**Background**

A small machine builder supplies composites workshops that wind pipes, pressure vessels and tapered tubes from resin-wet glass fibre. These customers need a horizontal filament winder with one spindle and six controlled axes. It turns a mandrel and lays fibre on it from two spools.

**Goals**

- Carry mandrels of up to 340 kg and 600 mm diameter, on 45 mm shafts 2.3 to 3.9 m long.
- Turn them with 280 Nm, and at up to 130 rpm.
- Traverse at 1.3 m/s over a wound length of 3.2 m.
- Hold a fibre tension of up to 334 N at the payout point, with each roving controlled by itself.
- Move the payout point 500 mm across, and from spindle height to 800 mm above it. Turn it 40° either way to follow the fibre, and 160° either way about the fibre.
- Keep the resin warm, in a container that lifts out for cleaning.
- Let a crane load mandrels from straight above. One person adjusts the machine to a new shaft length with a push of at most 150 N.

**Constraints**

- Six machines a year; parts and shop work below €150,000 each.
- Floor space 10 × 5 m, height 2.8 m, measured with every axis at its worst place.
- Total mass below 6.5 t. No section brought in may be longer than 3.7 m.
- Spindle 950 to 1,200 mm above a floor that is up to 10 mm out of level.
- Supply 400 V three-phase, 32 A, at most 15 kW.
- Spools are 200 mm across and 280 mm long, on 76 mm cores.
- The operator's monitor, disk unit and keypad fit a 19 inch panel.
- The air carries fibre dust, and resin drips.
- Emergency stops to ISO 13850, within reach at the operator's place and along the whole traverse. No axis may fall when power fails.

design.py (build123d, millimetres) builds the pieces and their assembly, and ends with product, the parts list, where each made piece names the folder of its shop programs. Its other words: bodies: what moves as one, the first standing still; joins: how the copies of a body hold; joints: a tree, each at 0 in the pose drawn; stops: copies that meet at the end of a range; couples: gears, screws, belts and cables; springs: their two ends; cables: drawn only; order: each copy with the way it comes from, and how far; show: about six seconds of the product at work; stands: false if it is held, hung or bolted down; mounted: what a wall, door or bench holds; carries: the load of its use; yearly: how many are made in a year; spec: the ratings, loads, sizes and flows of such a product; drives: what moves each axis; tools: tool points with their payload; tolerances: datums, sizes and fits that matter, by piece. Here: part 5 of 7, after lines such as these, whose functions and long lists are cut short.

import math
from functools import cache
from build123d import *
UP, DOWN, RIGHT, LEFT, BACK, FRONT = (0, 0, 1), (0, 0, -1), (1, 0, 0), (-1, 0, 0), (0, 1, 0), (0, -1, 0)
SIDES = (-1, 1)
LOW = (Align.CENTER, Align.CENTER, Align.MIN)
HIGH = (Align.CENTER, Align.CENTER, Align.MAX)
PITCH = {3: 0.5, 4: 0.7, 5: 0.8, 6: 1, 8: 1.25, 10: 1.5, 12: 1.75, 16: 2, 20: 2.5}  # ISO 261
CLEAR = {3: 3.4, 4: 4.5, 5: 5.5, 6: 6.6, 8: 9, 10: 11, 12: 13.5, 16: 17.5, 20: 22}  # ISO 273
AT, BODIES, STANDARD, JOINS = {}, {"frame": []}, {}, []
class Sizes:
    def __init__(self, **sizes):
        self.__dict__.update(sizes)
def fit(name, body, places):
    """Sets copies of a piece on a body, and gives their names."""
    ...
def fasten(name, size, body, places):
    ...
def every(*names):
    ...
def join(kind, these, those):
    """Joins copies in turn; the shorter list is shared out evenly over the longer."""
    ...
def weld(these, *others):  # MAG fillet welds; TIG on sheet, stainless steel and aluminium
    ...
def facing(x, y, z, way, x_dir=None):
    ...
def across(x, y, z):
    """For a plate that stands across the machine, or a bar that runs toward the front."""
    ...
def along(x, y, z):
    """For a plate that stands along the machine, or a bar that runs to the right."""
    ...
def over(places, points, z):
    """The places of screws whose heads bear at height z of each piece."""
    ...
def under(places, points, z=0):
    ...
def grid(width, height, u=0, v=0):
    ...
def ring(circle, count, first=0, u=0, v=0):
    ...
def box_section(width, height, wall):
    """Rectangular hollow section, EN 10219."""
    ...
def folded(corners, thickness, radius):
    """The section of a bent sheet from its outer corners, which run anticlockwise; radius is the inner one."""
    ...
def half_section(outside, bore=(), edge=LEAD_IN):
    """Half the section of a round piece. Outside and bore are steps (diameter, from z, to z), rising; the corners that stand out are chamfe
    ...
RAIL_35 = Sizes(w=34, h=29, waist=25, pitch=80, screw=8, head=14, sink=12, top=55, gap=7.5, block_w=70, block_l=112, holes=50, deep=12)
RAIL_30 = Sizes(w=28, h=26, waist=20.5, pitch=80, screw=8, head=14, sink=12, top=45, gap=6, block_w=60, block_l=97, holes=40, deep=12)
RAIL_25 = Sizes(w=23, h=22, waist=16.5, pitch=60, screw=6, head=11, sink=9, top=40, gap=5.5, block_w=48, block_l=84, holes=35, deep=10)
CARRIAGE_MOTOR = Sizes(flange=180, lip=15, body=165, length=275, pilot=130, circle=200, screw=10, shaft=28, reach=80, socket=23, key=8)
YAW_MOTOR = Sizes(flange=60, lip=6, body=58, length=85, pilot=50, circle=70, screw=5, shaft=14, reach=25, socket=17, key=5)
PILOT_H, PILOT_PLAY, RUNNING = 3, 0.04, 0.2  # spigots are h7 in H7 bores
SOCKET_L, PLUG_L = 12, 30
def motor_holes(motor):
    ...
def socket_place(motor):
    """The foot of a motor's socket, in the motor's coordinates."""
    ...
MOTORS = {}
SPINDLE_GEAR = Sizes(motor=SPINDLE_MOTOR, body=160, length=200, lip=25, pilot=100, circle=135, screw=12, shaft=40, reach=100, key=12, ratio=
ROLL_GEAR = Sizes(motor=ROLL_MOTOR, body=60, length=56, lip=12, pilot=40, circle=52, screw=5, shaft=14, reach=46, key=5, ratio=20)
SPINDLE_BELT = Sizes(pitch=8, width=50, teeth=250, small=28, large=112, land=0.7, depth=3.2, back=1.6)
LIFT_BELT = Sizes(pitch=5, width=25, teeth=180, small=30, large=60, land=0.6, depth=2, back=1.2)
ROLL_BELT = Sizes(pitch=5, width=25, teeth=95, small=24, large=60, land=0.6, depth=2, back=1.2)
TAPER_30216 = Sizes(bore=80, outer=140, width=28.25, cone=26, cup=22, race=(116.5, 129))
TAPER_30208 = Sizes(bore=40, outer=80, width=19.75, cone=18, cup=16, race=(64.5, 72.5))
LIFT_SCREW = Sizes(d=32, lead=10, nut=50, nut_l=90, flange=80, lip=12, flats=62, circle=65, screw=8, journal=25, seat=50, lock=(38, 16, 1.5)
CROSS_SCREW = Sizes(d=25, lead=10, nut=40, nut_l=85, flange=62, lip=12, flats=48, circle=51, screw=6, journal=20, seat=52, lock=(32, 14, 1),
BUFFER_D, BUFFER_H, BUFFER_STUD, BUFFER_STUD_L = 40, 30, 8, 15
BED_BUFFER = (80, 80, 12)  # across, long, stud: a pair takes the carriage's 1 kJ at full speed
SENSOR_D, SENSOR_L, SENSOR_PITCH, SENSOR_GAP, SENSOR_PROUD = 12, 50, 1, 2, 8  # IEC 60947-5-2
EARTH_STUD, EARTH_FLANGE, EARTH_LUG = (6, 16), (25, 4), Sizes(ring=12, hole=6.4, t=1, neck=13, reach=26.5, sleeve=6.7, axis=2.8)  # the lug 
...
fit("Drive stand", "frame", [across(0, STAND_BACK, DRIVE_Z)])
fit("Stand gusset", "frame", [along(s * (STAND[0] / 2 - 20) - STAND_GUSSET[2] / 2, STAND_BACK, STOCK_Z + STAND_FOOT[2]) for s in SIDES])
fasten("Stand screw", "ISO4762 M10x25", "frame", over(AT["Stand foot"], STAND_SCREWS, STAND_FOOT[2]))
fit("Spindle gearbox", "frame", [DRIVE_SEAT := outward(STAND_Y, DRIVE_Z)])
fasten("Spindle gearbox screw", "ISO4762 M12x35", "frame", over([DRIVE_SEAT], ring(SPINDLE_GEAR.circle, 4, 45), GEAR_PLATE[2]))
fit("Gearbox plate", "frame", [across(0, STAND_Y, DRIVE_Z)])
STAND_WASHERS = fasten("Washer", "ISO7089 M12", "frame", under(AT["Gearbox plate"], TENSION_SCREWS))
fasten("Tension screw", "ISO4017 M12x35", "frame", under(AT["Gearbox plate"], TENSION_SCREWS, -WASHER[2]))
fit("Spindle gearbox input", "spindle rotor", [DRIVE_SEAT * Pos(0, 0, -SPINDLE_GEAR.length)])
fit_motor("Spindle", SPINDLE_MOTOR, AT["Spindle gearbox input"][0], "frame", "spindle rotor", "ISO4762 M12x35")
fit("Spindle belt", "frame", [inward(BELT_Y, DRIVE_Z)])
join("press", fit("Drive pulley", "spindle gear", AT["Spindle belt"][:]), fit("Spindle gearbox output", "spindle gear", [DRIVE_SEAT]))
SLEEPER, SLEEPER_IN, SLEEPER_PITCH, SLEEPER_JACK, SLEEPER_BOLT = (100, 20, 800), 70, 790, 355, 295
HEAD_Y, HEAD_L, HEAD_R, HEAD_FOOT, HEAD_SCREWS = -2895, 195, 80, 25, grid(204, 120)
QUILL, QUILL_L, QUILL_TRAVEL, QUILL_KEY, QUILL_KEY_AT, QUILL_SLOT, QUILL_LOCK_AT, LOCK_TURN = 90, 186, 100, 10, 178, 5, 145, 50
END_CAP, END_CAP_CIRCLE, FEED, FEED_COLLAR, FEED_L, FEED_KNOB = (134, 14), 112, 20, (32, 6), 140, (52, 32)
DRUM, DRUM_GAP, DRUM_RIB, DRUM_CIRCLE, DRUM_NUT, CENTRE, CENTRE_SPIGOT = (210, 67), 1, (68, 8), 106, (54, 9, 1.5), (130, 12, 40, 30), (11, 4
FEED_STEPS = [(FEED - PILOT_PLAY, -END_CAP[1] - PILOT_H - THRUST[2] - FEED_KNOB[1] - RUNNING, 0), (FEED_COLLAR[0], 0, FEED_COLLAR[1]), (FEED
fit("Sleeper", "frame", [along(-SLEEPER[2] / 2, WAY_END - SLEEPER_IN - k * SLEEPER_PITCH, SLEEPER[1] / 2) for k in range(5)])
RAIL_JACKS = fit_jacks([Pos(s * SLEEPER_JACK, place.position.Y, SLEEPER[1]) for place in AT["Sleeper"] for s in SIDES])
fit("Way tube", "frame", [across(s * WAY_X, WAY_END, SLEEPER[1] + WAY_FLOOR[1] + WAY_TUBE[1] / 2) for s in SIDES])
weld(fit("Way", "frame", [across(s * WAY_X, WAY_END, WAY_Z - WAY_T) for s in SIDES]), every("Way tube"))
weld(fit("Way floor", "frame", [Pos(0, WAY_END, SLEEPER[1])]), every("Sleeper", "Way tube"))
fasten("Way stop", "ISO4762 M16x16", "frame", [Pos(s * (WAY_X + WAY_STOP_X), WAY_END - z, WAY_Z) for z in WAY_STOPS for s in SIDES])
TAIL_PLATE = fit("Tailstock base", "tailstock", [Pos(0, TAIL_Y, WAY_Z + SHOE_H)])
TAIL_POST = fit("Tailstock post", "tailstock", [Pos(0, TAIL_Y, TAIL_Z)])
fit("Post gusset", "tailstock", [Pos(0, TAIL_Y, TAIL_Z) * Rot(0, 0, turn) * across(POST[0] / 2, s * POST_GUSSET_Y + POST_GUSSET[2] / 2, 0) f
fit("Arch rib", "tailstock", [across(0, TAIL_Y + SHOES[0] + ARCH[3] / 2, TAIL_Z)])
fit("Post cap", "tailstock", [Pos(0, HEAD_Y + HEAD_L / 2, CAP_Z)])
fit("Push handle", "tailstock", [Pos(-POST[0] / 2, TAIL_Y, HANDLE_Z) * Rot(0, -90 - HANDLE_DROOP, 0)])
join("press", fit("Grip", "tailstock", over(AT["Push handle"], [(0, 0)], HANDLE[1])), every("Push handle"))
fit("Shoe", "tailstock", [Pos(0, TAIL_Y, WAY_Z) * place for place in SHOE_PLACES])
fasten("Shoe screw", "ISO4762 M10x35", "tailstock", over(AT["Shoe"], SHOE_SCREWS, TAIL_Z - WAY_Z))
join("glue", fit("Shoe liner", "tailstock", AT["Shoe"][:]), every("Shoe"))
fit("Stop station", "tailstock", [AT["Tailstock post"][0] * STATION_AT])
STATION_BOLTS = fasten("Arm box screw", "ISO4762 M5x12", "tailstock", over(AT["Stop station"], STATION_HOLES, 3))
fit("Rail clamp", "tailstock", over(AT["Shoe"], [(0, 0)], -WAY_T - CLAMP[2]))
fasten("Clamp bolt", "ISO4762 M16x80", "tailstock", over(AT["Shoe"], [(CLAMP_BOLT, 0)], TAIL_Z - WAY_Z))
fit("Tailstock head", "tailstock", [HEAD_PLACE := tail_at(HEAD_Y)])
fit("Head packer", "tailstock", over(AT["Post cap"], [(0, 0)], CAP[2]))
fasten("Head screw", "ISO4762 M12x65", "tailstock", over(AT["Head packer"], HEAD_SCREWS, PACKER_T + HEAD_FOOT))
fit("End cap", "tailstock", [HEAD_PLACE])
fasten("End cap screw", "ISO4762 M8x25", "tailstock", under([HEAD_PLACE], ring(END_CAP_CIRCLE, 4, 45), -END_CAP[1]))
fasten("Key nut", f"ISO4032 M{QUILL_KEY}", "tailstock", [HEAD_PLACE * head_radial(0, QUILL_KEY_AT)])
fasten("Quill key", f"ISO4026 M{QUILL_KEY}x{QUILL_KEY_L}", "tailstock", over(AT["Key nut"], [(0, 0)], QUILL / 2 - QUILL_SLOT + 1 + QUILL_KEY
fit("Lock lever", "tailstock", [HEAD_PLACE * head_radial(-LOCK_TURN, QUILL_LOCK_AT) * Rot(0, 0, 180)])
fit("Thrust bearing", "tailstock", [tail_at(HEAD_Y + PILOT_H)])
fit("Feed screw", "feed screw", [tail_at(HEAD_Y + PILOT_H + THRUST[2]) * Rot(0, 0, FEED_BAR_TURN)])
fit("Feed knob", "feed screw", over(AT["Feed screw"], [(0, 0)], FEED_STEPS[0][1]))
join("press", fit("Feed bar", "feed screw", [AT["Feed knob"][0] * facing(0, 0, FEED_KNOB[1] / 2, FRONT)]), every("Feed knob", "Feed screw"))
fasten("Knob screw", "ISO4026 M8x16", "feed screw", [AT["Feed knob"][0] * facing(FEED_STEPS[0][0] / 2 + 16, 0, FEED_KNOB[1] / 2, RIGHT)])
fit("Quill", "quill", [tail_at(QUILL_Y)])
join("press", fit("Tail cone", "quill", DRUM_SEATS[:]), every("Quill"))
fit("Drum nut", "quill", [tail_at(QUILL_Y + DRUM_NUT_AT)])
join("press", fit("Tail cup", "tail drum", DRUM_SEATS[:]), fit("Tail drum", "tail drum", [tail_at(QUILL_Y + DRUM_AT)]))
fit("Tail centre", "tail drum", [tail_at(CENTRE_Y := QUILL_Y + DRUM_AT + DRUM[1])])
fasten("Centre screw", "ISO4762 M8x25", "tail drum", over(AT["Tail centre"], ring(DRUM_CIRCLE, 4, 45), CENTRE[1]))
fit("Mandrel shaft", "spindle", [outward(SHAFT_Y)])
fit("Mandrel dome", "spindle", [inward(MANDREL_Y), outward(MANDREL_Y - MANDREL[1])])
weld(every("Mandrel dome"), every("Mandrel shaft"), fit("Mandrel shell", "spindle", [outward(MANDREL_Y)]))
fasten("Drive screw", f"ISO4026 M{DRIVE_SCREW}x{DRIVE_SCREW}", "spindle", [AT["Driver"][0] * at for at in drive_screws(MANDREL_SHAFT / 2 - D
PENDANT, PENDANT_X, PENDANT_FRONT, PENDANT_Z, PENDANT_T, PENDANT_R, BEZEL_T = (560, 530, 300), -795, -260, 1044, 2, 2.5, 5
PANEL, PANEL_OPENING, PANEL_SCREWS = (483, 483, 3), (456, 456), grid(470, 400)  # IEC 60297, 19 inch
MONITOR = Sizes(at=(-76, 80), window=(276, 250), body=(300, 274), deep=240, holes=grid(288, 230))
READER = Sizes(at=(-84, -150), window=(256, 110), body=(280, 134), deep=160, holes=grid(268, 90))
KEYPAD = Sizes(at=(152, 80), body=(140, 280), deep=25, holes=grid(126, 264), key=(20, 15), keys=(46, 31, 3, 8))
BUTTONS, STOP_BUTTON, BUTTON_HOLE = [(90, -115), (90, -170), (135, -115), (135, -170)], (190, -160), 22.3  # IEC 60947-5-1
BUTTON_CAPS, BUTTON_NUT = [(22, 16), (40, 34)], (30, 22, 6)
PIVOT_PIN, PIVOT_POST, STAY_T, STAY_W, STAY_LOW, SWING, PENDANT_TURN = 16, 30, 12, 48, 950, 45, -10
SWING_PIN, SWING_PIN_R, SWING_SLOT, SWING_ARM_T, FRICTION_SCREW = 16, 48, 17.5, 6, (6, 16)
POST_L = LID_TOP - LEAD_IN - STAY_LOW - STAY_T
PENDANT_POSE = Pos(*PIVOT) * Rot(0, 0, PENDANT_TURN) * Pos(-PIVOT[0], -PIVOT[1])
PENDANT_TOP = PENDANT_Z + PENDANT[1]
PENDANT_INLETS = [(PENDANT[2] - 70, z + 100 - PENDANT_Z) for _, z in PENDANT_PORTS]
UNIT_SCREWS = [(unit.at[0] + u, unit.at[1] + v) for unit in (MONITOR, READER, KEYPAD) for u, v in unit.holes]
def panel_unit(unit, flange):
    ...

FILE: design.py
def make_monitor():
    (width, height), bulge = MONITOR.window, 12
    with BuildPart() as monitor:
        add(panel_unit(MONITOR, 40))
        with BuildSketch(Plane.XY.offset(-40)):
            RectangleRounded(width, height, 30)
        with BuildSketch(Plane.XY.offset(-MONITOR.deep)):
            RectangleRounded(100, 100, 30)
        loft()
        with BuildSketch():
            RectangleRounded(width - 2, height - 2, 8)
        extrude(amount=PANEL[2] + 3)
        with BuildSketch(Plane.XY.offset(PANEL[2] + 3)):
            RectangleRounded(width - 24, height - 24, 24)
        extrude(amount=-bulge, taper=30, mode=Mode.SUBTRACT)
    return monitor.part


def make_disk_reader():
    width, height = READER.window
    with BuildPart() as reader:
        add(panel_unit(READER, 12))
        Box(width, height, READER.deep, align=HIGH)
        with BuildSketch():
            RectangleRounded(width - 2, height - 2, 8)
        extrude(amount=PANEL[2] + 2)
        with Locations((0, 15, PANEL[2])):
            Box(140, 5, 20, mode=Mode.SUBTRACT)
    return reader.part


def make_keypad():
    with BuildPart() as keypad:
        add(panel_unit(KEYPAD, KEYPAD.deep))
        with BuildSketch():
            with GridLocations(*KEYPAD.keys):
                Rectangle(KEYPAD.key[0] - 2, KEYPAD.key[1] - 2)
        extrude(amount=PANEL[2] + 4)
    return keypad.part


@cache
def make_button(cap, rise):
    with BuildPart() as button:
        revolve(half_section([(22, -45, 0), (29.5, 0, 8), (min(cap, 22), 8, rise - 6), (cap, rise - 6, rise)], edge=1))
    return button.part


def make_pivot_post():
    with BuildPart() as post:
        revolve(half_section([(PIVOT_PIN - PILOT_PLAY, -STAY_T, 0), (PIVOT_POST, 0, POST_L), (PIVOT_PIN - PILOT_PLAY, POST_L, POST_L + STAY_T)]))
    return post.part


def make_swing_arm():
    with BuildPart() as arm:
        with BuildSketch():
            with Locations((-SWING_PIN_R / 2, 0)):
                SlotCenterToCenter(SWING_PIN_R, STAY_W)
        extrude(amount=SWING_ARM_T)
        Hole((PIVOT_POST + RUNNING) / 2)
        with Locations((-SWING_PIN_R, 0)):
            Hole((SWING_PIN + RUNNING) / 2)
    return arm.part


def make_swing_pin():
    with BuildPart() as pin:
        Cylinder(SWING_PIN / 2, LID_TOP + STAY_T - PENDANT_TOP, align=LOW)
    return pin.part


FRICTION_AT = facing(0, -STAY_W / 2, STAY_T / 2, FRONT)


def make_lower_stay():
    reach, root = STOCK_FRONT - PIVOT[1], -500 - PIVOT[0]
    with BuildPart() as stay:
        with BuildSketch():
            Circle(STAY_W / 2)
            Polygon((-STAY_W / 2, 0), (STAY_W / 2, 0), (root + 90, reach), (root, reach), align=None)
        extrude(amount=STAY_T)
        Hole(PIVOT_PIN / 2)
        with Locations(FRICTION_AT):
            Hole(FRICTION_SCREW[0] / 2, STAY_W / 2)
    return stay.part


STAY_HOLES = [(x - PIVOT[0], y - PIVOT[1]) for x, y in STAY_SCREWS]


def make_upper_stay():
    half = SWING - math.degrees((SWING_SLOT - SWING_PIN) / 2 / SWING_PIN_R)
    with BuildPart() as stay:
        with BuildSketch():
            Circle(SWING_PIN_R + 22)
            with Locations(Rot(0, 0, STAY_TURN) * Pos(STAY_REACH[1] / 2, 0)):
                SlotCenterToCenter(STAY_REACH[1], 60)
            with BuildLine(mode=Mode.PRIVATE) as swing:
                CenterArc((0, 0), SWING_PIN_R, 180 - half, 2 * half)
            SlotArc(swing.edge(), SWING_SLOT, mode=Mode.SUBTRACT)
        extrude(amount=STAY_T)
        Hole(PIVOT_PIN / 2)
        with Locations(*STAY_HOLES):
            Hole(CLEAR[8] / 2)
    return stay.part

PENDANT_WRAP = fit("Pendant wrap", "pendant", [PENDANT_POSE * along(PENDANT_X, PENDANT_FRONT + BEZEL_T, PENDANT_Z)])
PENDANT_SIDES = [*fit("Pendant side", "pendant", [PENDANT_WRAP_AT := AT["Pendant wrap"][0] * Pos(0, 0, -PENDANT[0] / 2)]),
                 *fit("Pendant inlet side", "pendant", [PENDANT_WRAP_AT * Pos(0, 0, PENDANT[0] - PENDANT_T)])]
fit("Pendant bezel", "pendant", [PENDANT_POSE * across(PENDANT_X, PENDANT_FRONT + BEZEL_T, PENDANT_Z + PENDANT[1] / 2)])
fit("Pivot post", "pendant", [Pos(*PIVOT, STAY_LOW + STAY_T)])
fit("Swing arm", "pendant", [PENDANT_POSE * Pos(*PIVOT, PENDANT_TOP)])
fit("Swing pin", "pendant", over(AT["Swing arm"], [(-SWING_PIN_R, 0)], 0))
weld(PENDANT_WRAP, PENDANT_SIDES, every("Pendant bezel", "Pivot post", "Swing arm"))
weld(PENDANT_SIDES, every("Pendant bezel"))
weld(every("Swing arm"), every("Swing pin"))
PENDANT_GLAND = fit("Cable gland", "pendant", over(AT["Pendant inlet side"], PENDANT_INLETS, PENDANT_T))
fit("Gland nut", "pendant", under(AT["Pendant inlet side"], PENDANT_INLETS))
STOCK_GLAND = fit("Cable gland", "frame", [across(x, STOCK_FRONT, z) for x, z in PENDANT_PORTS])
fit("Pendant panel", "pendant", [PANEL_PLACE := AT["Pendant bezel"][0] * Pos(0, 0, BEZEL_T)])
fasten("Panel screw", "ISO7380 M5x8", "pendant", over([PANEL_PLACE], PANEL_SCREWS, PANEL[2]))
for name, unit in ("Monitor", MONITOR), ("Disk reader", READER), ("Keypad", KEYPAD):
    fit(name, "pendant", over([PANEL_PLACE], [unit.at], 0))
fasten("Unit screw", "ISO7380 M4x10", "pendant", over([PANEL_PLACE], UNIT_SCREWS, PANEL[2]))
fit("Push button", "pendant", over([PANEL_PLACE], BUTTONS, PANEL[2]))
fit("Stop button", "pendant", over([PANEL_PLACE], [STOP_BUTTON], PANEL[2]))
BUTTON_NUTS = fit("Button nut", "pendant", under([PANEL_PLACE], [*BUTTONS, STOP_BUTTON]))
weld(fit("Lower stay", "frame", [Pos(*PIVOT, STAY_LOW)]), STOCK_WALLS[:1])
fit("Friction screw", "frame", [AT["Lower stay"][0] * FRICTION_AT * Pos(0, 0, -PILOT_PLAY / 2)])
fit("Upper stay", "frame", [Pos(*PIVOT, LID_TOP)])
fasten("Stay screw", "ISO4762 M8x20", "frame", over(AT["Upper stay"], STAY_HOLES, STAY_T))


# ---------------------------------------------------------------- Two cabinets, and the duct that leads over to the headstock

CABINET, CABINET_X, CABINET_Y, CABINET_T, CABINET_R, CABINET_LIP, PLINTH_H, PLINTH_T = (1040, 550, 2030), 1200, 2250, 2, 2.5, 40, 100, 3
CABINETS = [CABINET_X + CABINET[0] * (k + 0.5) for k in range(2)]
CABINET_MID, CABINET_TOP = CABINET_Y + CABINET[1] / 2, PLINTH_H + CABINET[2]
DOOR_OPENING, DOOR_FRAME_T, DOOR = (920, 1880), 5, (970, 1930, 3)
DOOR_GAP, GASKET, DOOR_RIB_Z = 3, (15, 4.5), (-550, 550)  # the latches squeeze the foam by a third
LATCHES, LATCH_CAM = [(435, v) for v in (-700, 0, 700)], (37, 18, 3)
LATCH_DEEP = DOOR[2] + DOOR_GAP + DOOR_FRAME_T
# The cables to the bed are clamped in an entry plate and cross the floor under a ramp
FLOOR_CABLES, LANE, ENTRY_PLATE = (14, 14, 10, 10, 10, 14, 10, 8, 5, 5, 6), 18, (380, 130, 12)
LANES = [LANE * (k - len(FLOOR_CABLES) // 2) for k in range(len(FLOOR_CABLES))]
RAMP_X, RAMP, RAMP_TOP, RAMP_T, RAMP_R, RAMP_ANCHOR = BED_X + END_PORT[0], (400, 40, 900), 260, 3, 4, 8
RAMP_END = CABINET_Y - 2 * RAMP[2]
HINGE, HINGE_PIN, HINGE_LEAF, HINGE_OFF, HINGE_ASIDE, HINGE_Z = (16, 50), (9, 30), (40, 5), 9, 24, (-650, 650)
SIDE_PORT, SIDE_PORT_Z, SIDE_BOLTS, DECK_PORT = 120, 1700, grid(170, 170), (220, 70)
PLATE_RAIL, PLATE_RAIL_Z, MOUNTING_PLATE = (40, 15, 880), (-780, 780), (880, 1700, 3)
PLINTH_LUG, EARTH_Z = (60, 140, 8), 400
PLATE_SCREWS = grid(800, 2 * PLATE_RAIL_Z[1])
COOLER, ISOLATOR = (500, 310, 170), (220, 220, 110)
RISER, RISER_FOOT, RISER_SCREWS, PROP, PROP_X, DUCT_END, DUCT_PORT, DUCT_PORTS = (300, 100, 5), (380, 150, 8), grid(344, 100), (80, 80, 3), 2500, 3000, 60, (-60, 60)
DUCT_UNDER = DUCT_Z - DUCT[1] / 2
TEE_CHEEK, TEE_FLARE = (360, 3), 45  # four plates lap over riser and beam, and meet in a seam at the middle
# What the mounting plates carry: width, height, depth and places
GEAR = {
    "Large drive": ((130, 320, 240), 0, [(-330, 420), (-170, 420), (-10, 420)]),
    "Small drive": ((70, 220, 180), 0, [(150, 420), (250, 420), (350, 420)]),
    "Braking resistor": ((80, 300, 60), 0, [(350, -150), (240, -150)]),
    "Breaker": ((54, 90, 75), 0, [(-330, 100), (-170, 100), (-10, 100), (150, 100), (-330, -520)]),
    "Heater breaker": ((36, 90, 75), 0, [(70, -450)]),
    "Line filter": ((100, 260, 120), 0, [(-330, -150)]),
    "Contactor": ((60, 100, 100), 0, [(-150, -150), (-50, -150)]),
    "Earth bar": ((20, 200, 25), 0, [(150, -150)]),
    "Motion controller": ((260, 220, 200), 1, [(-240, 420)]),
    "Power supply": ((90, 130, 125), 1, [(300, -150)]),
    "Safety relay": ((45, 110, 120), 1, [(-300, -150)]),
    "Tension controller": ((100, 160, 110), 1, [(-50, -150)]),
}
GEAR_LUG = 20
BOARD, BOARD_CORNER, BOARD_AT, SPACER = (160, 100, 1.6), 2, (200, 420), (5.5, 10, 6)  # Eurocard
BOARD_HOLES = [(75 * u, 45 * v) for u in (-1, 0, 1) for v in SIDES]
BOARD_PLUGS = {"caliper": -64, "fan": -53, "beacon": -42, "carriage": -19, "controller": 21, "supply": 60}
PEG, PEG_ROW, PEGS = 3, -44.3, {"carriage": (-5.35, 5.35), "controller": (-6.85, 6.85)}  # Micro-Fit 3.0 headers


def gear_holes(name):
    size, _, places = GEAR[name]
    return [(u, v + s * (size[1] + GEAR_LUG) / 2) for u, v in places for s in SIDES]


def plate_holes(cabinet):
    return [point for name in GEAR if GEAR[name][1] == cabinet for point in gear_holes(name)]


@cache
def make_plinth():
    width, deep, _ = CABINET
    with BuildPart() as plinth:
        extrude(folded([(-width / 2, deep), (-width / 2, 0), (width / 2, 0), (width / 2, deep)], PLINTH_T, 4), amount=PLINTH_H)
        with Locations(across(RAMP_X - CABINETS[0], 0, 0)):
            Box(DECK_PORT[0], DECK_PORT[1], 4 * PLINTH_T, mode=Mode.SUBTRACT)
    return plinth.part


@cache
def make_plinth_lug():
    with BuildPart() as lug:
        Box(*PLINTH_LUG, align=LOW)
        with Locations((0, (PLINTH_LUG[1] - PLINTH_LUG[0]) / 2)):
            Hole(CLEAR[ANCHOR_D] / 2)
    return lug.part


@cache
def make_cabinet_side():
    """z runs from front to back about the middle, x points into the cabinet."""
    height = CABINET[2] - 2 * CABINET_T
    with BuildPart() as side:
        extrude(folded([(CABINET_LIP, height), (0, height), (0, 0), (CABINET_LIP, 0)], CABINET_T, CABINET_R), amount=CABINET[1] / 2, both=True)
        with Locations(facing(0, SIDE_PORT_Z, 0, LEFT, UP)):
            Hole(SIDE_PORT / 2)
            with Locations(*SIDE_BOLTS):
                Hole(CLEAR[6] / 2)
    return side.part


@cache
def make_cabinet_roof():
    with BuildPart() as roof:
        Box(*CABINET[:2], CABINET_T, align=LOW)
    return roof.part


@cache
def make_cabinet_deck():
    with BuildPart() as deck:
        add(make_cabinet_roof())
        with BuildSketch():
            SlotOverall(*DECK_PORT)
        extrude(amount=CABINET_T, mode=Mode.SUBTRACT)
        with Locations(*RISER_SCREWS):
            Hole(CLEAR[8] / 2)
    return deck.part


@cache
def make_cabinet_back():
    with BuildPart() as back:
        Box(CABINET[0], CABINET[2], CABINET_T, align=LOW)
    return back.part


@cache
def make_door_frame():
    with BuildPart() as frame:
        with BuildSketch():
            Rectangle(CABINET[0], CABINET[2])
            RectangleRounded(*DOOR_OPENING, 10, mode=Mode.SUBTRACT)
        extrude(amount=DOOR_FRAME_T)
    return frame.part


@cache
def make_door():
    with BuildPart() as door:
        with BuildSketch():
            RectangleRounded(*DOOR[:2], 8)
        extrude(amount=DOOR[2])
        with Locations(*LATCHES):
            Hole(BUTTON_HOLE / 2)
    return door.part


@cache
def make_door_gasket():
    (width, height), (strip, thickness) = (size + 10 for size in DOOR_OPENING), GASKET
    with BuildPart() as gasket:
        with BuildSketch():
            RectangleRounded(width + 2 * strip, height + 2 * strip, 10 + strip)
            RectangleRounded(width, height, 10, mode=Mode.SUBTRACT)
        extrude(amount=-thickness)
    return gasket.part


@cache
def make_door_latch():
    with BuildPart() as latch:
        revolve(half_section([(22, -LATCH_DEEP, 0), (28, 0, 5)]))
        Box(10, 50, 24, align=LOW)
        fillet(latch.edges().filter_by(Axis.X).group_by(Axis.Z)[-1], 8)
        with Locations((0, 0, -LATCH_DEEP)):
            Hole(3, 10)
    return latch.part


@cache
def make_latch_cam():
    reach, width, thickness = LATCH_CAM
    with BuildPart() as cam:
        with BuildSketch():
            with Locations((reach / 2 - width / 4, 0)):
                RectangleRounded(reach + width / 2, width, 4)
        extrude(amount=-thickness)
        Hole(CLEAR[6] / 2)
    return cam.part


def make_entry_plate():
    with BuildPart() as plate:
        with BuildSketch():
            RectangleRounded(*ENTRY_PLATE[:2], 8)
            for u, d in zip(LANES, FLOOR_CABLES):
                with Locations((u, 0)):
                    Circle(d / 2, mode=Mode.SUBTRACT)
        extrude(amount=-ENTRY_PLATE[2])
        with Locations(*RISER_SCREWS):
            Hole(4)
    return plate.part


@cache
def make_cable_ramp():
    width, height, length = RAMP
    toe = RAMP_T * math.cos(math.atan2(height - RAMP_T, (width - RAMP_TOP) / 2))
    with BuildPart() as ramp:
        extrude(folded([(width / 2, toe), (RAMP_TOP / 2, height), (-RAMP_TOP / 2, height), (-width / 2, toe)], RAMP_T, RAMP_R), amount=length)
        with Locations(*[facing(u, height, z, BACK) for u, z in grid(RAMP_TOP - 40, length - 160, 0, length / 2)]):
            Hole(CLEAR[RAMP_ANCHOR] / 2, 2 * RAMP_T)
    return ramp.part


@cache
def make_hinge_pin():
    with BuildPart() as half:
        revolve(half_section([(HINGE[0], -HINGE[1], 0), (HINGE_PIN[0] - RUNNING, 0, HINGE_PIN[1])], edge=1.5))
        Box(HINGE[0] / 2, HINGE_OFF, HINGE[1] - 3, align=(Align.CENTER, Align.MIN, Align.MAX))
    return half.part


@cache
def make_hinge_barrel():
    with BuildPart() as half:
        revolve(half_section([(HINGE[0], 0, HINGE[1])], edge=1.5))
        with Locations((0, HINGE_OFF - DOOR[2] - DOOR_GAP, 2)):
            Box(*HINGE_LEAF, HINGE[1] - 4, align=(Align.MIN, Align.MAX, Align.MIN))
        Hole(HINGE_PIN[0] / 2, HINGE_PIN[1] + 2)
    return half.part


@cache
def make_plate_rail():
    width, thickness, length = PLATE_RAIL
    return seat_bar(width, thickness, length, [length / 2 + u for u, _ in PLATE_SCREWS[::2]])


def make_power_plate(cabinet=0):
    with BuildPart() as plate:
        Box(*MOUNTING_PLATE, align=LOW)
        with Locations(*PLATE_SCREWS):
            Hole(CLEAR[8] / 2)
        with Locations(*plate_holes(cabinet)):
            Hole(2.5)
    return plate.part


def make_control_plate():
    with BuildPart() as plate:
        add(make_power_plate(1))
        with Locations(BOARD_AT), Locations(*BOARD_HOLES):
            Hole(1.5)
    return plate.part


@cache
def make_gear(name):
    """A unit for a mounting plate, with a step for the terminals at its lower front edge."""
    width, height, deep = GEAR[name][0]
    with BuildPart() as unit:
        Box(width, height + 2 * GEAR_LUG, 3, align=LOW)
        Box(width, height, deep, align=LOW)
        with Locations((0, -height / 2, deep)):
            Box(width, 0.3 * height, 30, mode=Mode.SUBTRACT)
        with Locations((0, 0.25 * height, deep)), GridLocations(1, 0.06 * height, 1, 4):
            Box(0.7 * width, 3, 4, mode=Mode.SUBTRACT)
        with GridLocations(1, height + GEAR_LUG, 1, 2):
            Hole(CLEAR[5] / 2)
    return unit.part


def make_io_board():
    with BuildPart() as board:
        with BuildSketch():
            RectangleRounded(*BOARD[:2], BOARD_CORNER)
        extrude(amount=BOARD[2])
        with Locations(*BOARD_HOLES):
            Hole(1.6)
        with Locations(*[(u + aside, PEG_ROW) for name, u in BOARD_PLUGS.items() for aside in PEGS.get(name, [0])]):
            Hole(PEG / 2)
    return board.part


@cache
def make_board_spacer():
    flats, height, stud = SPACER
    with BuildPart() as spacer:
        with BuildSketch():
            RegularPolygon(flats / 2, 6, major_radius=False)
        extrude(amount=height)
        Cylinder(1.5, stud, align=HIGH)
        with Locations((0, 0, height)):
            Hole(1.5, 7)
    return spacer.part


def side_unit(size):
    with BuildPart() as unit:
        with BuildSketch():
            RectangleRounded(*size[:2], 6)
        extrude(amount=size[2])
        with Locations(*SIDE_BOLTS):
            Hole(3, 14)
    return unit.part


def make_cooler():
    with BuildPart() as cooler:
        add(side_unit(COOLER))
        with Locations((0, 0, COOLER[2])), GridLocations(30, 1, 13, 1):
            Box(8, COOLER[1] - 70, 10, mode=Mode.SUBTRACT)
    return cooler.part


def make_isolator():
    with BuildPart() as isolator:
        add(side_unit(ISOLATOR))
        with Locations((0, 0, ISOLATOR[2])):
            Cylinder(35, 8, align=LOW)
            Box(16, 80, 32, align=LOW)
    return isolator.part


def mitred_duct(length, start, end):
    """A length of duct between two cuts, each given by the direction of the neighbouring length, or None if square."""
    with BuildPart() as duct:
        with Locations((0, 0, -DUCT[0])):
            add(extrude(box_section(*DUCT), amount=length + 2 * DUCT[0], mode=Mode.PRIVATE))
        split(bisect_by=Plane((0, 0, 0), z_dir=Vector(UP) - Vector(start or DOWN)))
        split(bisect_by=Plane((0, 0, length), z_dir=Vector(DOWN) - Vector(end or UP)))
    return duct.part


def make_duct_beam():
    with BuildPart() as beam:
        add(mitred_duct(DUCT_END - DUCT_X, FRONT, None))
        with Locations(*[facing(0, -DUCT[1] / 2, CABINETS[0] + u - DUCT_X, FRONT) for u in DUCT_PORTS]):
            Hole(DUCT_PORT / 2, DUCT[2] + 1)
    return beam.part


def make_duct_drop():
    return mitred_duct(DUCT_Z - DUCT_LOW, FRONT, RIGHT)


def make_duct_stub():
    return mitred_duct(CABINET_MID - STOCK_BACK - DUCT_FLANGE[2], BACK, None)


def make_duct_flange():
    with BuildPart() as flange:
        with BuildSketch():
            RectangleRounded(*DUCT_FLANGE[:2], 10)
        extrude(amount=DUCT_FLANGE[2])
        Hole(DUCT[0] / 2 - 5)
        with Locations(*DUCT_SCREWS):
            Hole(CLEAR[8] / 2)
    return flange.part


def make_duct_cap():
    with BuildPart() as cap:
        with BuildSketch():
            RectangleRounded(*DUCT[:2], 2 * DUCT[2])
        extrude(amount=DUCT[2])
    return cap.part


def make_riser():
    with BuildPart() as riser:
        extrude(box_section(*RISER), amount=DUCT_UNDER - CABINET_TOP - RISER_FOOT[2])
    return riser.part


@cache
def make_tee_cheek():
    (reach, thickness), half, neck = TEE_CHEEK, RISER[0] / 2, DUCT_UNDER - CABINET_TOP - RISER_FOOT[2]
    with BuildPart() as cheek:
        with BuildSketch():
            Polygon((1, 0), (half, 0), (half + TEE_FLARE, neck), (reach, neck), (reach, neck + DUCT[1]), (1, neck + DUCT[1]), align=None)
        extrude(amount=thickness / 2, both=True)
    return cheek.part


def make_riser_foot():
    with BuildPart() as foot:
        with BuildSketch():
            RectangleRounded(*RISER_FOOT[:2], 10)
            SlotOverall(*DECK_PORT, mode=Mode.SUBTRACT)
        extrude(amount=RISER_FOOT[2])
        with Locations(*RISER_SCREWS):
            Hole(4)
    return foot.part


def make_duct_prop():
    with BuildPart() as prop:
        extrude(box_section(*PROP), amount=DUCT_UNDER - CABINET_TOP)
    return prop.part


def fit_cabinet(x, deck_name, plate_name):
    """One welded cabinet with its door and mounting plate."""
    middle, face, back = PLINTH_H + CABINET[2] / 2, CABINET_Y - DOOR_FRAME_T, CABINET_Y + CABINET[1]
    plinth = fit("Plinth", "frame", [Pos(x, CABINET_Y, 0)])
    floor = fit(deck_name, "frame", [Pos(x, CABINET_MID, PLINTH_H)])
    sides = fit("Cabinet side", "frame", [facing(x + s * CABINET[0] / 2, CABINET_MID, PLINTH_H + CABINET_T, (0, s, 0), (-s, 0, 0)) for s in SIDES])
    roof = fit(deck_name, "frame", [Pos(x, CABINET_MID, CABINET_TOP - CABINET_T)])
    rear = fit("Cabinet back", "frame", [across(x, back + CABINET_T, middle)])
    frame = fit("Door frame", "frame", [across(x, CABINET_Y, middle)])
    rails = fit("Plate rail", "frame", [facing(x - PLATE_RAIL[2] / 2, back, middle + z, RIGHT, UP) for z in PLATE_RAIL_Z])
    door = fit("Door", "frame", [leaf := across(x, face - DOOR_GAP, middle)])
    ribs = fit("Plate rail", "frame", [facing(x - PLATE_RAIL[2] / 2, face - DOOR_GAP, middle + z, RIGHT, DOWN) for z in DOOR_RIB_Z])
    gasket = fit("Door gasket", "frame", [leaf])
    cams = over([leaf], LATCHES, DOOR[2] - LATCH_DEEP)
    latches = [fit("Door latch", "frame", over([leaf], LATCHES, DOOR[2])), fit("Button nut", "frame", under([leaf], LATCHES)), fit("Latch cam", "frame", cams),
               fasten("Cabinet bolt", "ISO4762 M6x12", "frame", under(cams, [(0, 0)], -LATCH_CAM[2]))]
    hinges = [Pos(x - DOOR[0] / 2 - HINGE_ASIDE, face - HINGE_OFF, middle + z) for z in HINGE_Z]
    pins, barrels = fit("Hinge pin", "frame", hinges[:]), fit("Hinge barrel", "frame", hinges[:])
    lugs = fit("Plinth lug", "frame", [Pos(x + s * ((CABINET[0] - PLINTH_LUG[0]) / 2 - PLINTH_T), back, 0) for s in SIDES])
    earth = fit_earth(rear, "frame", facing(x + 40 - CABINET[0] / 2, back, EARTH_Z, FRONT, UP))
    door_earth = fit_earth(door, "frame", facing(x + 60 - DOOR_OPENING[0] / 2, face - DOOR_GAP, EARTH_Z, BACK, UP))
    weld(plinth, floor, lugs)
    for wall in floor, roof, rear, frame:
        weld(sides, wall)
    weld(floor + roof, rear, frame)
    weld(rails, rear)
    weld(pins, frame)
    weld(barrels + ribs, door)
    join("glue", gasket, door)
    plate = across(x, back - PLATE_RAIL[1], middle)
    fit(plate_name, "frame", [plate])
    return Sizes(plinth=plinth, floor=floor, sides=sides, roof=roof, rear=rear, frame=frame, rails=rails, door=door, pins=pins, barrels=barrels, plate=plate,
                 lugs=lugs, ribs=ribs, gasket=gasket, latches=latches, earth=earth, door_earth=door_earth)


CABINET_SETS = [fit_cabinet(CABINETS[0], "Cabinet deck", "Power plate"), fit_cabinet(CABINETS[1], "Cabinet roof", "Control plate")]
fit("Entry plate", "frame", [Pos(CABINETS[0], CABINET_MID, PLINTH_H)])
ENTRY_BOLTS = fasten("Riser screw", "ISO4762 M8x10", "frame", over(AT["Entry plate"], RISER_SCREWS, CABINET_T))
fit("Cable ramp", "frame", [across(RAMP_X, CABINET_Y - k * RAMP[2], 0) for k in range(2)])
fasten("Plate screw", "ISO4762 M8x16", "frame", over([cabinet.plate for cabinet in CABINET_SETS], PLATE_SCREWS, MOUNTING_PLATE[2]))
for name, (size, cabinet, places) in GEAR.items():
    fit(name, "frame", over([CABINET_SETS[cabinet].plate], places, MOUNTING_PLATE[2]))
for name, cabinet in ("Power screw", 0), ("Control screw", 1):
    fasten(name, "ISO4762 M5x8", "frame", over([CABINET_SETS[cabinet].plate], plate_holes(cabinet), MOUNTING_PLATE[2] + 3))
fit("IO board", "frame", over([CABINET_SETS[1].plate], [BOARD_AT], MOUNTING_PLATE[2] + SPACER[1]))
fit("Board spacer", "frame", over(AT["IO board"], BOARD_HOLES, -SPACER[1]))
fasten("Board screw", "ISO4762 M3x6", "frame", over(AT["IO board"], BOARD_HOLES, BOARD[2]))
PORT_HEIGHT = PLINTH_H + CABINET_T + SIDE_PORT_Z
side_port = lambda k, s: facing(CABINET_X + k * CABINET[0], CABINET_MID, PORT_HEIGHT, (s, 0, 0), (0, s, 0))
fit("Cooler", "frame", [side_port(0, -1)])
fit("Isolator", "frame", [side_port(2, 1)])
fasten("Side unit screw", "ISO4762 M6x12", "frame", under(AT["Cooler"] + AT["Isolator"], SIDE_BOLTS, -CABINET_T))
BAYING_BOLTS = fasten("Cabinet bolt", "ISO4762 M6x12", "frame", over([side_port(1, 1)], SIDE_BOLTS, CABINET_T))
fasten("Cabinet nut", "ISO4032 M6", "frame", over([side_port(1, -1)], SIDE_BOLTS, CABINET_T))
fit("Wall edge guard", "frame", [side_port(1, 1) * Pos(0, 0, -CABINET_T)])
fit("Roof edge guard", "frame", [Pos(CABINETS[0], CABINET_MID, CABINET_TOP - CABINET_T)])
DUCT_BEAM = fit("Duct beam", "frame", [along(DUCT_X, CABINET_MID, DUCT_Z)])
fit("Duct drop", "frame", [Pos(DUCT_X, CABINET_MID, DUCT_LOW)])
fit("Duct stub", "frame", [across(DUCT_X, CABINET_MID, DUCT_LOW)])
fit("Duct flange", "frame", [across(DUCT_X, STOCK_BACK + DUCT_FLANGE[2], DUCT_LOW)])
fit("Duct cap", "frame", [along(DUCT_END, CABINET_MID, DUCT_Z)])
fit("Riser", "frame", [Pos(CABINETS[0], CABINET_MID, CABINET_TOP + RISER_FOOT[2])])
fit("Riser foot", "frame", [Pos(CABINETS[0], CABINET_MID, CABINET_TOP)])
fit("Duct prop", "frame", [Pos(PROP_X, CABINET_MID, CABINET_TOP)])
weld(DUCT_BEAM, every("Duct drop", "Duct cap", "Riser", "Duct prop"))
weld(every("Duct stub"), every("Duct drop", "Duct flange"))
weld(every("Riser"), every("Riser foot"))
TEE = [fit("Tee cheek", "frame", [Pos(CABINETS[0], CABINET_MID + s * (DUCT[0] + TEE_CHEEK[1]) / 2) * Rot(0, 0, turn) * across(0, 0, CABINET_TOP + RISER_FOOT[2]) for turn in (0, 180)]) for s in SIDES]
weld(every("Tee cheek"), DUCT_BEAM, every("Riser"))
fasten("Duct screw", "ISO4762 M8x16", "frame", under(AT["Duct flange"], DUCT_SCREWS))
RISER_BOLTS = fasten("Riser screw", "ISO4762 M8x10", "frame", under(AT["Riser foot"], RISER_SCREWS, -CABINET_T))

# ---------------------------------------------------------------- What each piece is made of, or bought as

BED_GREY, DARK_GREY, LIGHT_GREY, MID_GREY = "#5a5d60 paint", "#4a4c4e paint", "#b4b6b6 paint", "#84878a paint"
STEEL, SHEET, ALUMINIUM, STAINLESS = "mild steel S235", "steel DC01", "aluminium 6061-T6", "stainless steel 304"
PIECES = {name: {"bought": size} for name, size in STANDARD.items()}


def made(material, finish, names):
    for name in names.split(", "):
        PIECES[name] = {"folder": name.lower().replace(" ", "_"), "material": material, "finish": finish}


def bought(article, finish="steel", material="steel", **parts):
    """One article and its parts; each part is its grams, or its grams and threads."""
    for name, facts in parts.items():
        grams, *listed = facts if isinstance(facts, tuple) else (facts,)
        PIECES[name.replace("_", " ")] = {"bought": article, "finish": finish, "material": material, "grams": grams, "threads": sum(listed, [])}


def threads(d, places, length, male=False, pitch=None):
    """Threads that run from each place along its -z."""
    return [{"male": male, "d": d, "pitch": pitch or PITCH[d], "from": list(place.position), "to": list((place * Pos(0, 0, -length)).position)} for place in places]


HERE = [Pos()]
stud = lambda d, top, length, pitch=None: threads(d, [Pos(0, 0, top)], length, True, pitch)
bore_thread = lambda d, length, pitch=None: threads(d, [Pos(0, 0, length)], length, False, pitch)
block_threads = lambda rail: threads(rail.screw, over(HERE, grid(rail.holes, rail.holes), rail.top), rail.deep)
input_threads = lambda motor, place: threads(motor.screw, under([place], motor_holes(motor)), 2.2 * motor.screw)
gear_threads = lambda gear: input_threads(gear.motor, Pos(0, 0, -gear.length)) + threads(gear.screw, over(HERE, ring(gear.circle, 4, 45), 0), 2 * gear.screw)
journal_thread = lambda screw: stud(screw.journal, screw.seat + screw.lock[1] + 2, screw.lock[1] + 4, screw.lock[2])

made(STEEL, BED_GREY, "Foot beam, Foot pad, Bed bulkhead, Bed rib, Side beam, Rack beam, Rail pad, Rack pad, Bed wall, Cap strip, Short side beam, Short rack beam, "
     "Short rail pad, Short rack pad, Short bed wall, Short cap strip, Bed end, Splice plate, Cable ramp")
made(SHEET, BED_GREY, "Cable tray")
made("steel C45", "steel", "Brake disc")
made(STEEL, LIGHT_GREY, "Runner, Striker, Carriage frame, Tower deck, Rear deck, Drive shelf, Shelf gusset, Column, Column pad, Tower top, Top bar, Brace, Cover rib, Lift motor plate, "
     "Saddle plate, Saddle cheek, Nut shelf, Arm tube, Arm flange, Screw hanger, Tail plate, Nose plate, Yaw table, Table gusset, Creel foot, Creel plate, Tail side, Tail wrap, "
     "Bearing plate, Chain bracket, Chain shelf, Dancer side, Idler post")
made("spring steel", "zinc steel", "Dancer spring")
made(SHEET, LIGHT_GREY, "Near cover, Far cover")
made(STAINLESS, "stainless steel", "Bath base, Bath side, Bath front, Bath back, Bath trough, Bath bar, Comb, Eye tube, Bearing retainer, Tie post, Bed shim, Lift shim, Arm shim, "
     "Drip tray, Resin pan, Pan side, Bath lid, Lid lug, Bar cheek, Dancer arm, Nut spacer")
made(ALUMINIUM, "aluminium", "Motor ring, Motor angle, Yaw foot, Eye housing, Outer spacer, Inner spacer, Yoke, Payout roller, Pendant panel")
made("PETG", "#9a9c9c plastic", "Belt guard")
made(STEEL, DARK_GREY, "Skid, Skid pad, Cross tube, Headstock base, Headstock front, Headstock bulkhead, Headstock back, Headstock side, Buttress side, Buttress face, Brake post, Hatch, "
     "Headstock lid, Stand foot, Drive stand, Stand gusset, Gearbox plate, Lower stay, Upper stay, Pivot post, Swing arm, Swing pin, Pendant bezel, Plinth lug, Door frame, Plate rail, "
     "Duct beam, Duct drop, Duct stub, Duct flange, Duct cap, Riser, Riser foot, Tee cheek, Duct prop, Bearing boss")
made(SHEET, DARK_GREY, "Hood wrap, Hood front, Hood back, Pendant wrap, Pendant side, Pendant inlet side, Plinth, Cabinet deck, Cabinet side, Cabinet back, Cabinet roof, Door")
made("galvanised steel DX51D", "zinc steel", "Power plate, Control plate")
made(STEEL, MID_GREY, "Sleeper, Way floor, Way tube, Way, Tailstock base, Tailstock post, Post gusset, Arch rib, Post cap, Head packer, Push handle, Tailstock head, Bearing housing")
made("cast iron", "cast iron", "Shoe")
made("steel C45", "steel", "Rail clamp, Seal sleeve, Seal cover, Driver flange, Driver, End cap, Feed screw, Feed knob, Tail drum, Tail centre")
made("alloy steel 42CrMo4", "steel", "Spindle, Quill")
made(ALUMINIUM, "aluminium", "Mandrel shaft, Mandrel dome, Mandrel shell")
made("FR4", "green plastic", "IO board")
for name, pad, apart in ("Foot pad", FOOT_PAD, FOOT_BOLTS_APART), ("Skid pad", SKID_PAD, SKID_BOLTS_APART):
    PIECES[name]["threads"] = threads(JACK, [Pos(0, apart / 2, pad[2])], pad[2])
PIECES["Sleeper"]["threads"] = threads(JACK, [facing(0, SLEEPER[1] / 2, SLEEPER[2] / 2 + s * SLEEPER_JACK, BACK) for s in SIDES], SLEEPER[1])
PIECES["Quill"]["threads"] = bore_thread(FEED, FEED_L)
PIECES["Feed screw"]["threads"] = stud(FEED, FEED_STEPS[2][2], FEED_L)
PIECES["Bearing housing"]["threads"] = threads(FITTING.d, [GREASE_PORT], GREASE_TAP) + threads(6, under(HERE, SEAL_COVER_SCREWS), 12)
PIECES["Tie post"]["threads"] = stud(TIE_POST[0][0], 0, -TIE_POST[0][1])
PIECES["Eye housing"]["threads"] = threads(TIE_POST[0][0], [facing(0, HOUSING_TOP, HOUSING_T / 4, BACK)], -TIE_POST[0][1])

BLACK = "black paint"
bought("profile rail size 35, 1840 long", Bed_rail=11600)
bought("profile rail size 30, 1520 long", Lift_rail=6800)
bought("profile rail size 25, 1260 long", Arm_rail=4000)
bought("ball runner block size 35 with scrapers", Bed_block=(1450, block_threads(RAIL_35)))
bought("ball runner block size 30 with scrapers", Lift_block=(880, block_threads(RAIL_30)))
bought("ball runner block size 25 with scrapers", Arm_block=(510, block_threads(RAIL_25)))
bought("rack and pinion set, pitch 10, hardened and ground: five racks of 1200, pinion of 30 teeth", Rack=6700, Pinion=1300)
bought("parallel key DIN 6885 A 20 x 12 x 70", Spindle_key=125)
bought("weld-on hinge 16, pin half", DARK_GREY, Hinge_pin=105)
bought("weld-on hinge 16, socket half", DARK_GREY, Hinge_barrel=90)
bought("rubber buffer 40 x 30 M8", "black rubber", "rubber", Buffer=(70, stud(BUFFER_STUD, 0, BUFFER_STUD_L)))
bought("cellular polyurethane crane buffer 80 x 80 M12", "black rubber", "foam", Bed_buffer=(330, stud(BED_BUFFER[2], 0, BUFFER_STUD_L)))
bought("inductive limit switch M12, range 4, 24 V PNP", "brass", "brass", Rail_switch=(40, stud(SENSOR_D, 0, SENSOR_L, SENSOR_PITCH)))
bought("optical limit switch M12 with background suppression, set to 45, 24 V PNP", "brass", "brass", Limit_switch=(40, stud(SENSOR_D, 0, SENSOR_L, SENSOR_PITCH)))
bought("weld-on earthing stud M6 with a foot of 25", "steel", STEEL, Earth_stud=(18, stud(EARTH_STUD[0], EARTH_STUD[1], EARTH_STUD[1] - EARTH_FLANGE[1])))
bought("insulated cable lug, hole 6.4, for 6 mm2", "zinc steel", "copper", Earth_lug=2)
bought("cable gland M20 x 1.5, cable 7 to 13 mm, nylon, IP68", "black plastic", "PA6", Cable_gland=(13, stud(GLAND.d, 0, GLAND.thread, GLAND.pitch)))
bought("gland lock nut M20 x 1.5", "black plastic", "PA6", Gland_nut=(2, bore_thread(GLAND.d, GLAND.nut[1], GLAND.pitch)))
for name, sheet, grams in ("End", END_T, 45), ("Wall", 2 * CABINET_T, 17), ("Roof", CABINET_T + RISER_FOOT[2], 30):
    bought(f"edge guard strip for {sheet} mm sheet", "black rubber", "rubber EPDM", **{f"{name}_edge_guard": grams})
bought("push-in grease fitting M6 x 1 taper, 6 mm tube", "brass", "brass", Grease_fitting=(11, stud(FITTING.d, 0, FITTING.thread)))
bought("brass-padded grub screw M6, 16 long", "blackened steel", Friction_screw=(2.3, stud(FRICTION_SCREW[0], 0, FRICTION_SCREW[1])))
bought("large washer ISO 7093 M16, 50 x 3", "zinc steel", Pinion_washer=41)
bought("flat sealing ring DIN 7603 16 x 20 x 1.5, copper", "copper", "copper", Port_seal=1.4)
bought("rope pull safety switch, two channels, 24 V", MID_GREY, "aluminium", Pull_switch=850)
bought("weld-on rope eye 20", "steel", STEEL, Pull_eye=100)
bought("emergency stop station, two contacts, 24 V", MID_GREY, "PC", Stop_station=220)
bought("weld-on bow handle 10 x 120", "stainless steel", STAINLESS, Bow_handle=110)
bought("quarter-turn latch with wing knob", "black paint", "zinc", Door_latch=(65, stud(22, 0, LATCH_DEEP, 1), threads(6, under(HERE, [(0, 0)], -LATCH_DEEP), 10)))
bought("cam 37 for a quarter-turn latch", "zinc steel", Latch_cam=18)
bought("self-adhesive EPDM foam strip 15 x 4.5", "black rubber", "foam", Door_gasket=60)
bought("split cable entry plate with clamping grommets, IP54", "black plastic", "PA6", Entry_plate=(600, threads(8, over(HERE, RISER_SCREWS, 0), ENTRY_PLATE[2])))
bought("steel-backed PTFE slide strip 1.5 thick, bent to an angle", "#5c5446 paint", Shoe_liner=150)
bought("needle thrust bearing AXK 2035 with two washers", Thrust_bearing=16)
bought("lever handle 12 n6 with ball knob 25", Feed_bar=160)
bought("terminal box IP65 360 x 200 with glands and terminals", LIGHT_GREY, Carriage_box=4200)
bought("terminal box IP65 170 x 60 with glands and terminals", LIGHT_GREY, "aluminium", Arm_box=750)
bought("servo motor 400 V 5 kW 3000 rpm with absolute encoder", BLACK, Spindle_motor=21000, Spindle_rotor=8000)
bought("servo motor 400 V 3 kW 3000 rpm with brake and absolute encoder", BLACK, Carriage_motor=14000, Carriage_rotor=5000)
bought("servo motor 400 V 1.5 kW 3000 rpm with absolute encoder", BLACK, Lift_motor=6800, Lift_rotor=2400)
bought("servo motor 400 V 0.75 kW 3000 rpm with absolute encoder", BLACK, Cross_motor=2100, Cross_rotor=700)
bought("servo motor 400 V 0.4 kW 3000 rpm with absolute encoder", BLACK, Roll_motor=1000, Roll_rotor=300)
bought("servo motor 400 V 0.2 kW 3000 rpm with absolute encoder", BLACK, Yaw_motor=750, Yaw_rotor=200)
for name, motor in MOTORS.items():
    bought(f"keyed hybrid plug M{motor.socket} for the {name.lower()} axis", "zinc steel", "zinc", **{f"{name}_plug": (2.5 * motor.socket, bore_thread(motor.socket, SOCKET_L, 1))})
    PIECES[f"{name} motor"]["threads"] = threads(motor.socket, [socket_place(motor) * Pos(0, 0, SOCKET_L)], SOCKET_L, True, 1)
bought("planetary gearbox size 160, 5:1", "aluminium", Spindle_gearbox=(12500, gear_threads(SPINDLE_GEAR)), Spindle_gearbox_input=420, Spindle_gearbox_output=5000)
bought("planetary gearbox size 60, 20:1", "aluminium", Roll_gearbox=(800, gear_threads(ROLL_GEAR)), Roll_gearbox_input=50, Roll_gearbox_output=140)
bought("right-angle bevel planetary gearbox size 190, 9:1", DARK_GREY, Carriage_gearbox_input=2200, Carriage_gearbox_output=(6500, threads(PINION_SCREW, [ANGLE_GEAR_TIP], PINION_TAP)),
       Carriage_gearbox=(28000, input_threads(CARRIAGE_MOTOR, ANGLE_GEAR_INPUT), threads(ANGLE_GEAR.screw, under(HERE, grid(ANGLE_GEAR.holes, ANGLE_GEAR.holes)), 2 * ANGLE_GEAR.screw)))
bought("strain wave gearbox size 25, 100:1, with crossed roller bearing", "aluminium", Yaw_gearbox=(1500, input_threads(YAW_MOTOR, Pos(0, 0, -YAW_GEAR.length))),
       Yaw_gearbox_input=(50, threads(4, [WAVE_SCREW], WAVE_WALL)), Yaw_gearbox_output=(900, threads(6, over(HERE, YAW_SCREWS, TABLE_T + YAW_GEAR.proud), 12)))
bought("ball screw 32 x 10 with flanged nut, ends machined", Lift_screw=(9500, journal_thread(LIFT_SCREW)), Lift_nut=950)
bought("ball screw 25 x 10 with flanged nut, ends machined", Cross_screw=(3700, journal_thread(CROSS_SCREW)), Cross_nut=550)
bought("angular contact bearing unit FK25", "blackened steel", Lift_bearing=1350, Lift_bearing_rings=250)
bought("ball bearing unit FF25", "blackened steel", Lift_foot_bearing=450, Lift_foot_rings=80)
bought("angular contact bearing unit FK20", "blackened steel", Cross_bearing=950, Cross_bearing_rings=190)
bought("ball bearing unit FF20", "blackened steel", Cross_nose_bearing=300, Cross_nose_rings=60)
bought("self-locking bearing nut M25 x 1.5", Lift_lock_nut=(70, bore_thread(LIFT_SCREW.journal, *LIFT_SCREW.lock[1:])))
bought("self-locking bearing nut M20 x 1", Cross_lock_nut=(45, bore_thread(CROSS_SCREW.journal, *CROSS_SCREW.lock[1:])))
bought("self-locking bearing nut KM12, M60 x 2", Eye_nut=(160, bore_thread(EYE_BEARING[1], *EYE_NUT[1:])))
bought("self-locking bearing nut M80 x 2", Spindle_nut=(400, bore_thread(TAPER_30216.bore, *SPINDLE_NUT[1:])))
bought("self-locking bearing nut M40 x 1.5", Drum_nut=(70, bore_thread(TAPER_30208.bore, *DRUM_NUT[1:])))
bought("spring-applied brake 24 V 25 W 16 Nm", "blackened steel", Lift_brake=2400, Lift_brake_disc=300)

bought("spring-applied disc brake caliper 24 V 30 W", BLACK, Caliper=(2100, threads(10, [facing(0, 0, v, RIGHT) for _, v in CALIPER_HOLES], 20)))
bought("hollow shaft incremental encoder, bore 60, 24 V", "aluminium", "aluminium", Encoder=(650, threads(10, [facing(POST_X, 0, ENCODER[1] / 2, RIGHT)], 20)), Encoder_hub=(130, threads(4, [HUB_SCREW], 8)))
for belt, name, grams in (SPINDLE_BELT, "Spindle_belt", 560), (LIFT_BELT, "Lift_belt", 85), (ROLL_BELT, "Roll_belt", 45):
    bought(f"high-torque timing belt {belt.teeth * belt.pitch}-{belt.pitch}M-{belt.width}", "black rubber", "rubber", **{name: grams})
bought("timing pulley 112-8M-50 without flanges, bore 70", "blackened steel", Spindle_pulley=(20000, threads(10, over(HERE, ring(DISC_CIRCLE, 4, 45), PULLEY_HUB[2]), 20)))
bought("timing pulley 28-8M-50, bore 40", "blackened steel", Drive_pulley=1000)
bought("timing pulley 60-5M-25, bore 19", "aluminium", "aluminium", Lift_screw_pulley=560)
bought("timing pulley 30-5M-25, bore 22", "aluminium", "aluminium", Lift_motor_pulley=130)
bought("timing pulley 60-5M-25 without flanges, bore 64", "aluminium", "aluminium", Eye_pulley=(270, threads(5, over(HERE, YOKE_HOLES, ROLL_PULLEY_HALF), 2 * ROLL_PULLEY_HALF)))
bought("timing pulley 24-5M-25, bore 14", "aluminium", "aluminium", Roll_pulley=70)
bought("jaw coupling, backlash-free, keyed bores 15 and 19", "aluminium", "aluminium", Coupling=160)
bought("ball bearing 61812-2RS", Eye_bearing_outer=55, Eye_bearing_inner=50)
bought("ball bearing 608-2RS", Roller_bearing_outer=8, Roller_bearing_inner=4)
bought("spacer sleeve 8.2 x 12 x 40", "stainless steel", STAINLESS, Roller_sleeve=19)
bought("shim ring 8 x 14 x 0.5, steel, DIN 988", Roller_shim=0.4)
bought("taper roller bearing 30216", Spindle_cup=550, Spindle_cone=1100)
bought("taper roller bearing 30208", Tail_cup=140, Tail_cone=280)
bought("shaft seal 110 x 130 x 12 NBR", "black rubber", "rubber NBR", Shaft_seal=55)
bought("fibre tensioner: fan-cooled magnetic particle brake 12 Nm, 24 V 28 W, with expanding core chuck", "aluminium", "aluminium", Tensioner=4700, Spool_chuck=2200)
bought("dancer pivot: flanged ball bearing unit with angle sensor 24 V, 0 to 10 V", "aluminium", "aluminium", Dancer_sensor=320,
       Dancer_shaft=(380, threads(6, over(HERE, DANCER_UNIT.holes, DANCER_REACH), DANCER_UNIT.head[1])))
bought("ceramic-coated guide roller 40 x 40 with ball bearings on a stud M8", "aluminium", "aluminium", Guide_roller=80, Guide_stud=(50, stud(GUIDE_ROLLER.stud, 0, DANCER_T)))
bought("grooved spring post 12 x 55, M10", Spring_post=(52, stud(SPRING_POST[2], 0, DANCER_T)))
bought("spool of glass roving, core 76", "white plastic", "glass fibre", Spool=6000)
PIECES["Spool"]["prop"] = True
bought("screw-in heater 230 V 400 W with thermostat and thermal fuse", "stainless steel", STAINLESS, Bath_heater=(190, stud(16, 0, BATH_END_T, 1.5)))
bought("filler plug M16 x 1.5 with relief valve 0.2 bar", "stainless steel", STAINLESS, Jacket_plug=(35, stud(16, 0, BATH_END_T, 1.5)))
bought("shoulder screw ISO 7379 8 x 70 M6", "stainless steel", STAINLESS, Roller_pin=(35, stud(6, -YOKE_GAP - YOKE_EAR, 11)))
bought("fan 120 x 38, 24 V 6 W, with finger guard", "black plastic", "PBT-GF30", Fan=320)
bought("signal tower 24 V 5 W", "#d8d8d4 plastic", "PC", Beacon=(520, stud(BEACON[0][0], 0, LID_T, SENSOR_PITCH)))
bought("grease lubricator 120 ml with two outlets and its own battery", "#c8c8c4 plastic", "PC", Lubricator=(260, stud(OILER[0][0], 0, LID_T, SENSOR_PITCH)))
bought("handle grip for bar 20", "black rubber", "rubber", Grip=45)
bought("clamping lever M10 x 35 with brass tip", "black plastic", "zinc", Lock_lever=(140, stud(QUILL_KEY, 0, HEAD_R - QUILL / 2)))
bought("CRT monitor 14 inch, 24 V 45 W", "#222426 plastic", "ABS", Monitor=(7500, threads(4, over(HERE, MONITOR.holes, 0), 9)))
bought("disk drive unit 24 V 6 W", "#303234 plastic", "ABS", Disk_reader=(1400, threads(4, over(HERE, READER.holes, 0), 9)))
bought("keypad, 24 keys, 24 V 1 W", "#303234 plastic", "ABS", Keypad=(600, threads(4, over(HERE, KEYPAD.holes, 0), 9)))
bought("push button 22 mm, 24 V", "black plastic", "PA6", Push_button=(45, stud(22, 0, 14, 1)))
bought("emergency stop button 22 mm, two contacts, 24 V", "#707070 plastic", "PA6", Stop_button=(70, stud(22, 0, 14, 1)))
bought("panel nut M22 x 1", "black plastic", "PA6", Button_nut=(3, bore_thread(22, BUTTON_NUT[2], 1)))
bought("servo drive 400 V 13 A, 39 A peak, with safe torque off", "#303234 plastic", "aluminium", Large_drive=5600)
bought("servo drive 400 V 3 A, 9 A peak, with safe torque off", "#303234 plastic", "aluminium", Small_drive=2000)
bought("braking resistor 33 ohm 500 W", "aluminium", "aluminium", Braking_resistor=2000)
bought("line filter and fuses 400 V 32 A", "zinc steel", Line_filter=2600)
bought("circuit breaker, three poles, 400 V C16", "#909294 plastic", "PA6", Breaker=360)
bought("residual current circuit breaker with overload trip 230 V B6, 30 mA", "#909294 plastic", "PA6", Heater_breaker=220)
bought("contactor 400 V 32 A, coil 24 V", "#909294 plastic", "PA6", Contactor=560)
bought("earth terminal bar, 16 ways", "brass", "brass", Earth_bar=420)
bought("six-axis motion controller 24 V 40 W", "zinc steel", Motion_controller=4200)
bought("power supply 400 V to 24 V 20 A", "aluminium", "aluminium", Power_supply=1300)
bought("two-channel safety relay 24 V with delayed contacts", "#c8b030 plastic", "PA6", Safety_relay=330)
bought("tension controller 24 V, two channels", "#303234 plastic", "ABS", Tension_controller=900)
bought("hexagon standoff M3 x 10, male and female", "brass", "brass", Board_spacer=(2, stud(3, 0, SPACER[2]), threads(3, [Pos(0, 0, SPACER[1])], 7)))
bought("air to air cabinet heat exchanger 24 V 60 W", LIGHT_GREY, Cooler=(9000, threads(6, under(HERE, SIDE_BOLTS), 14)))
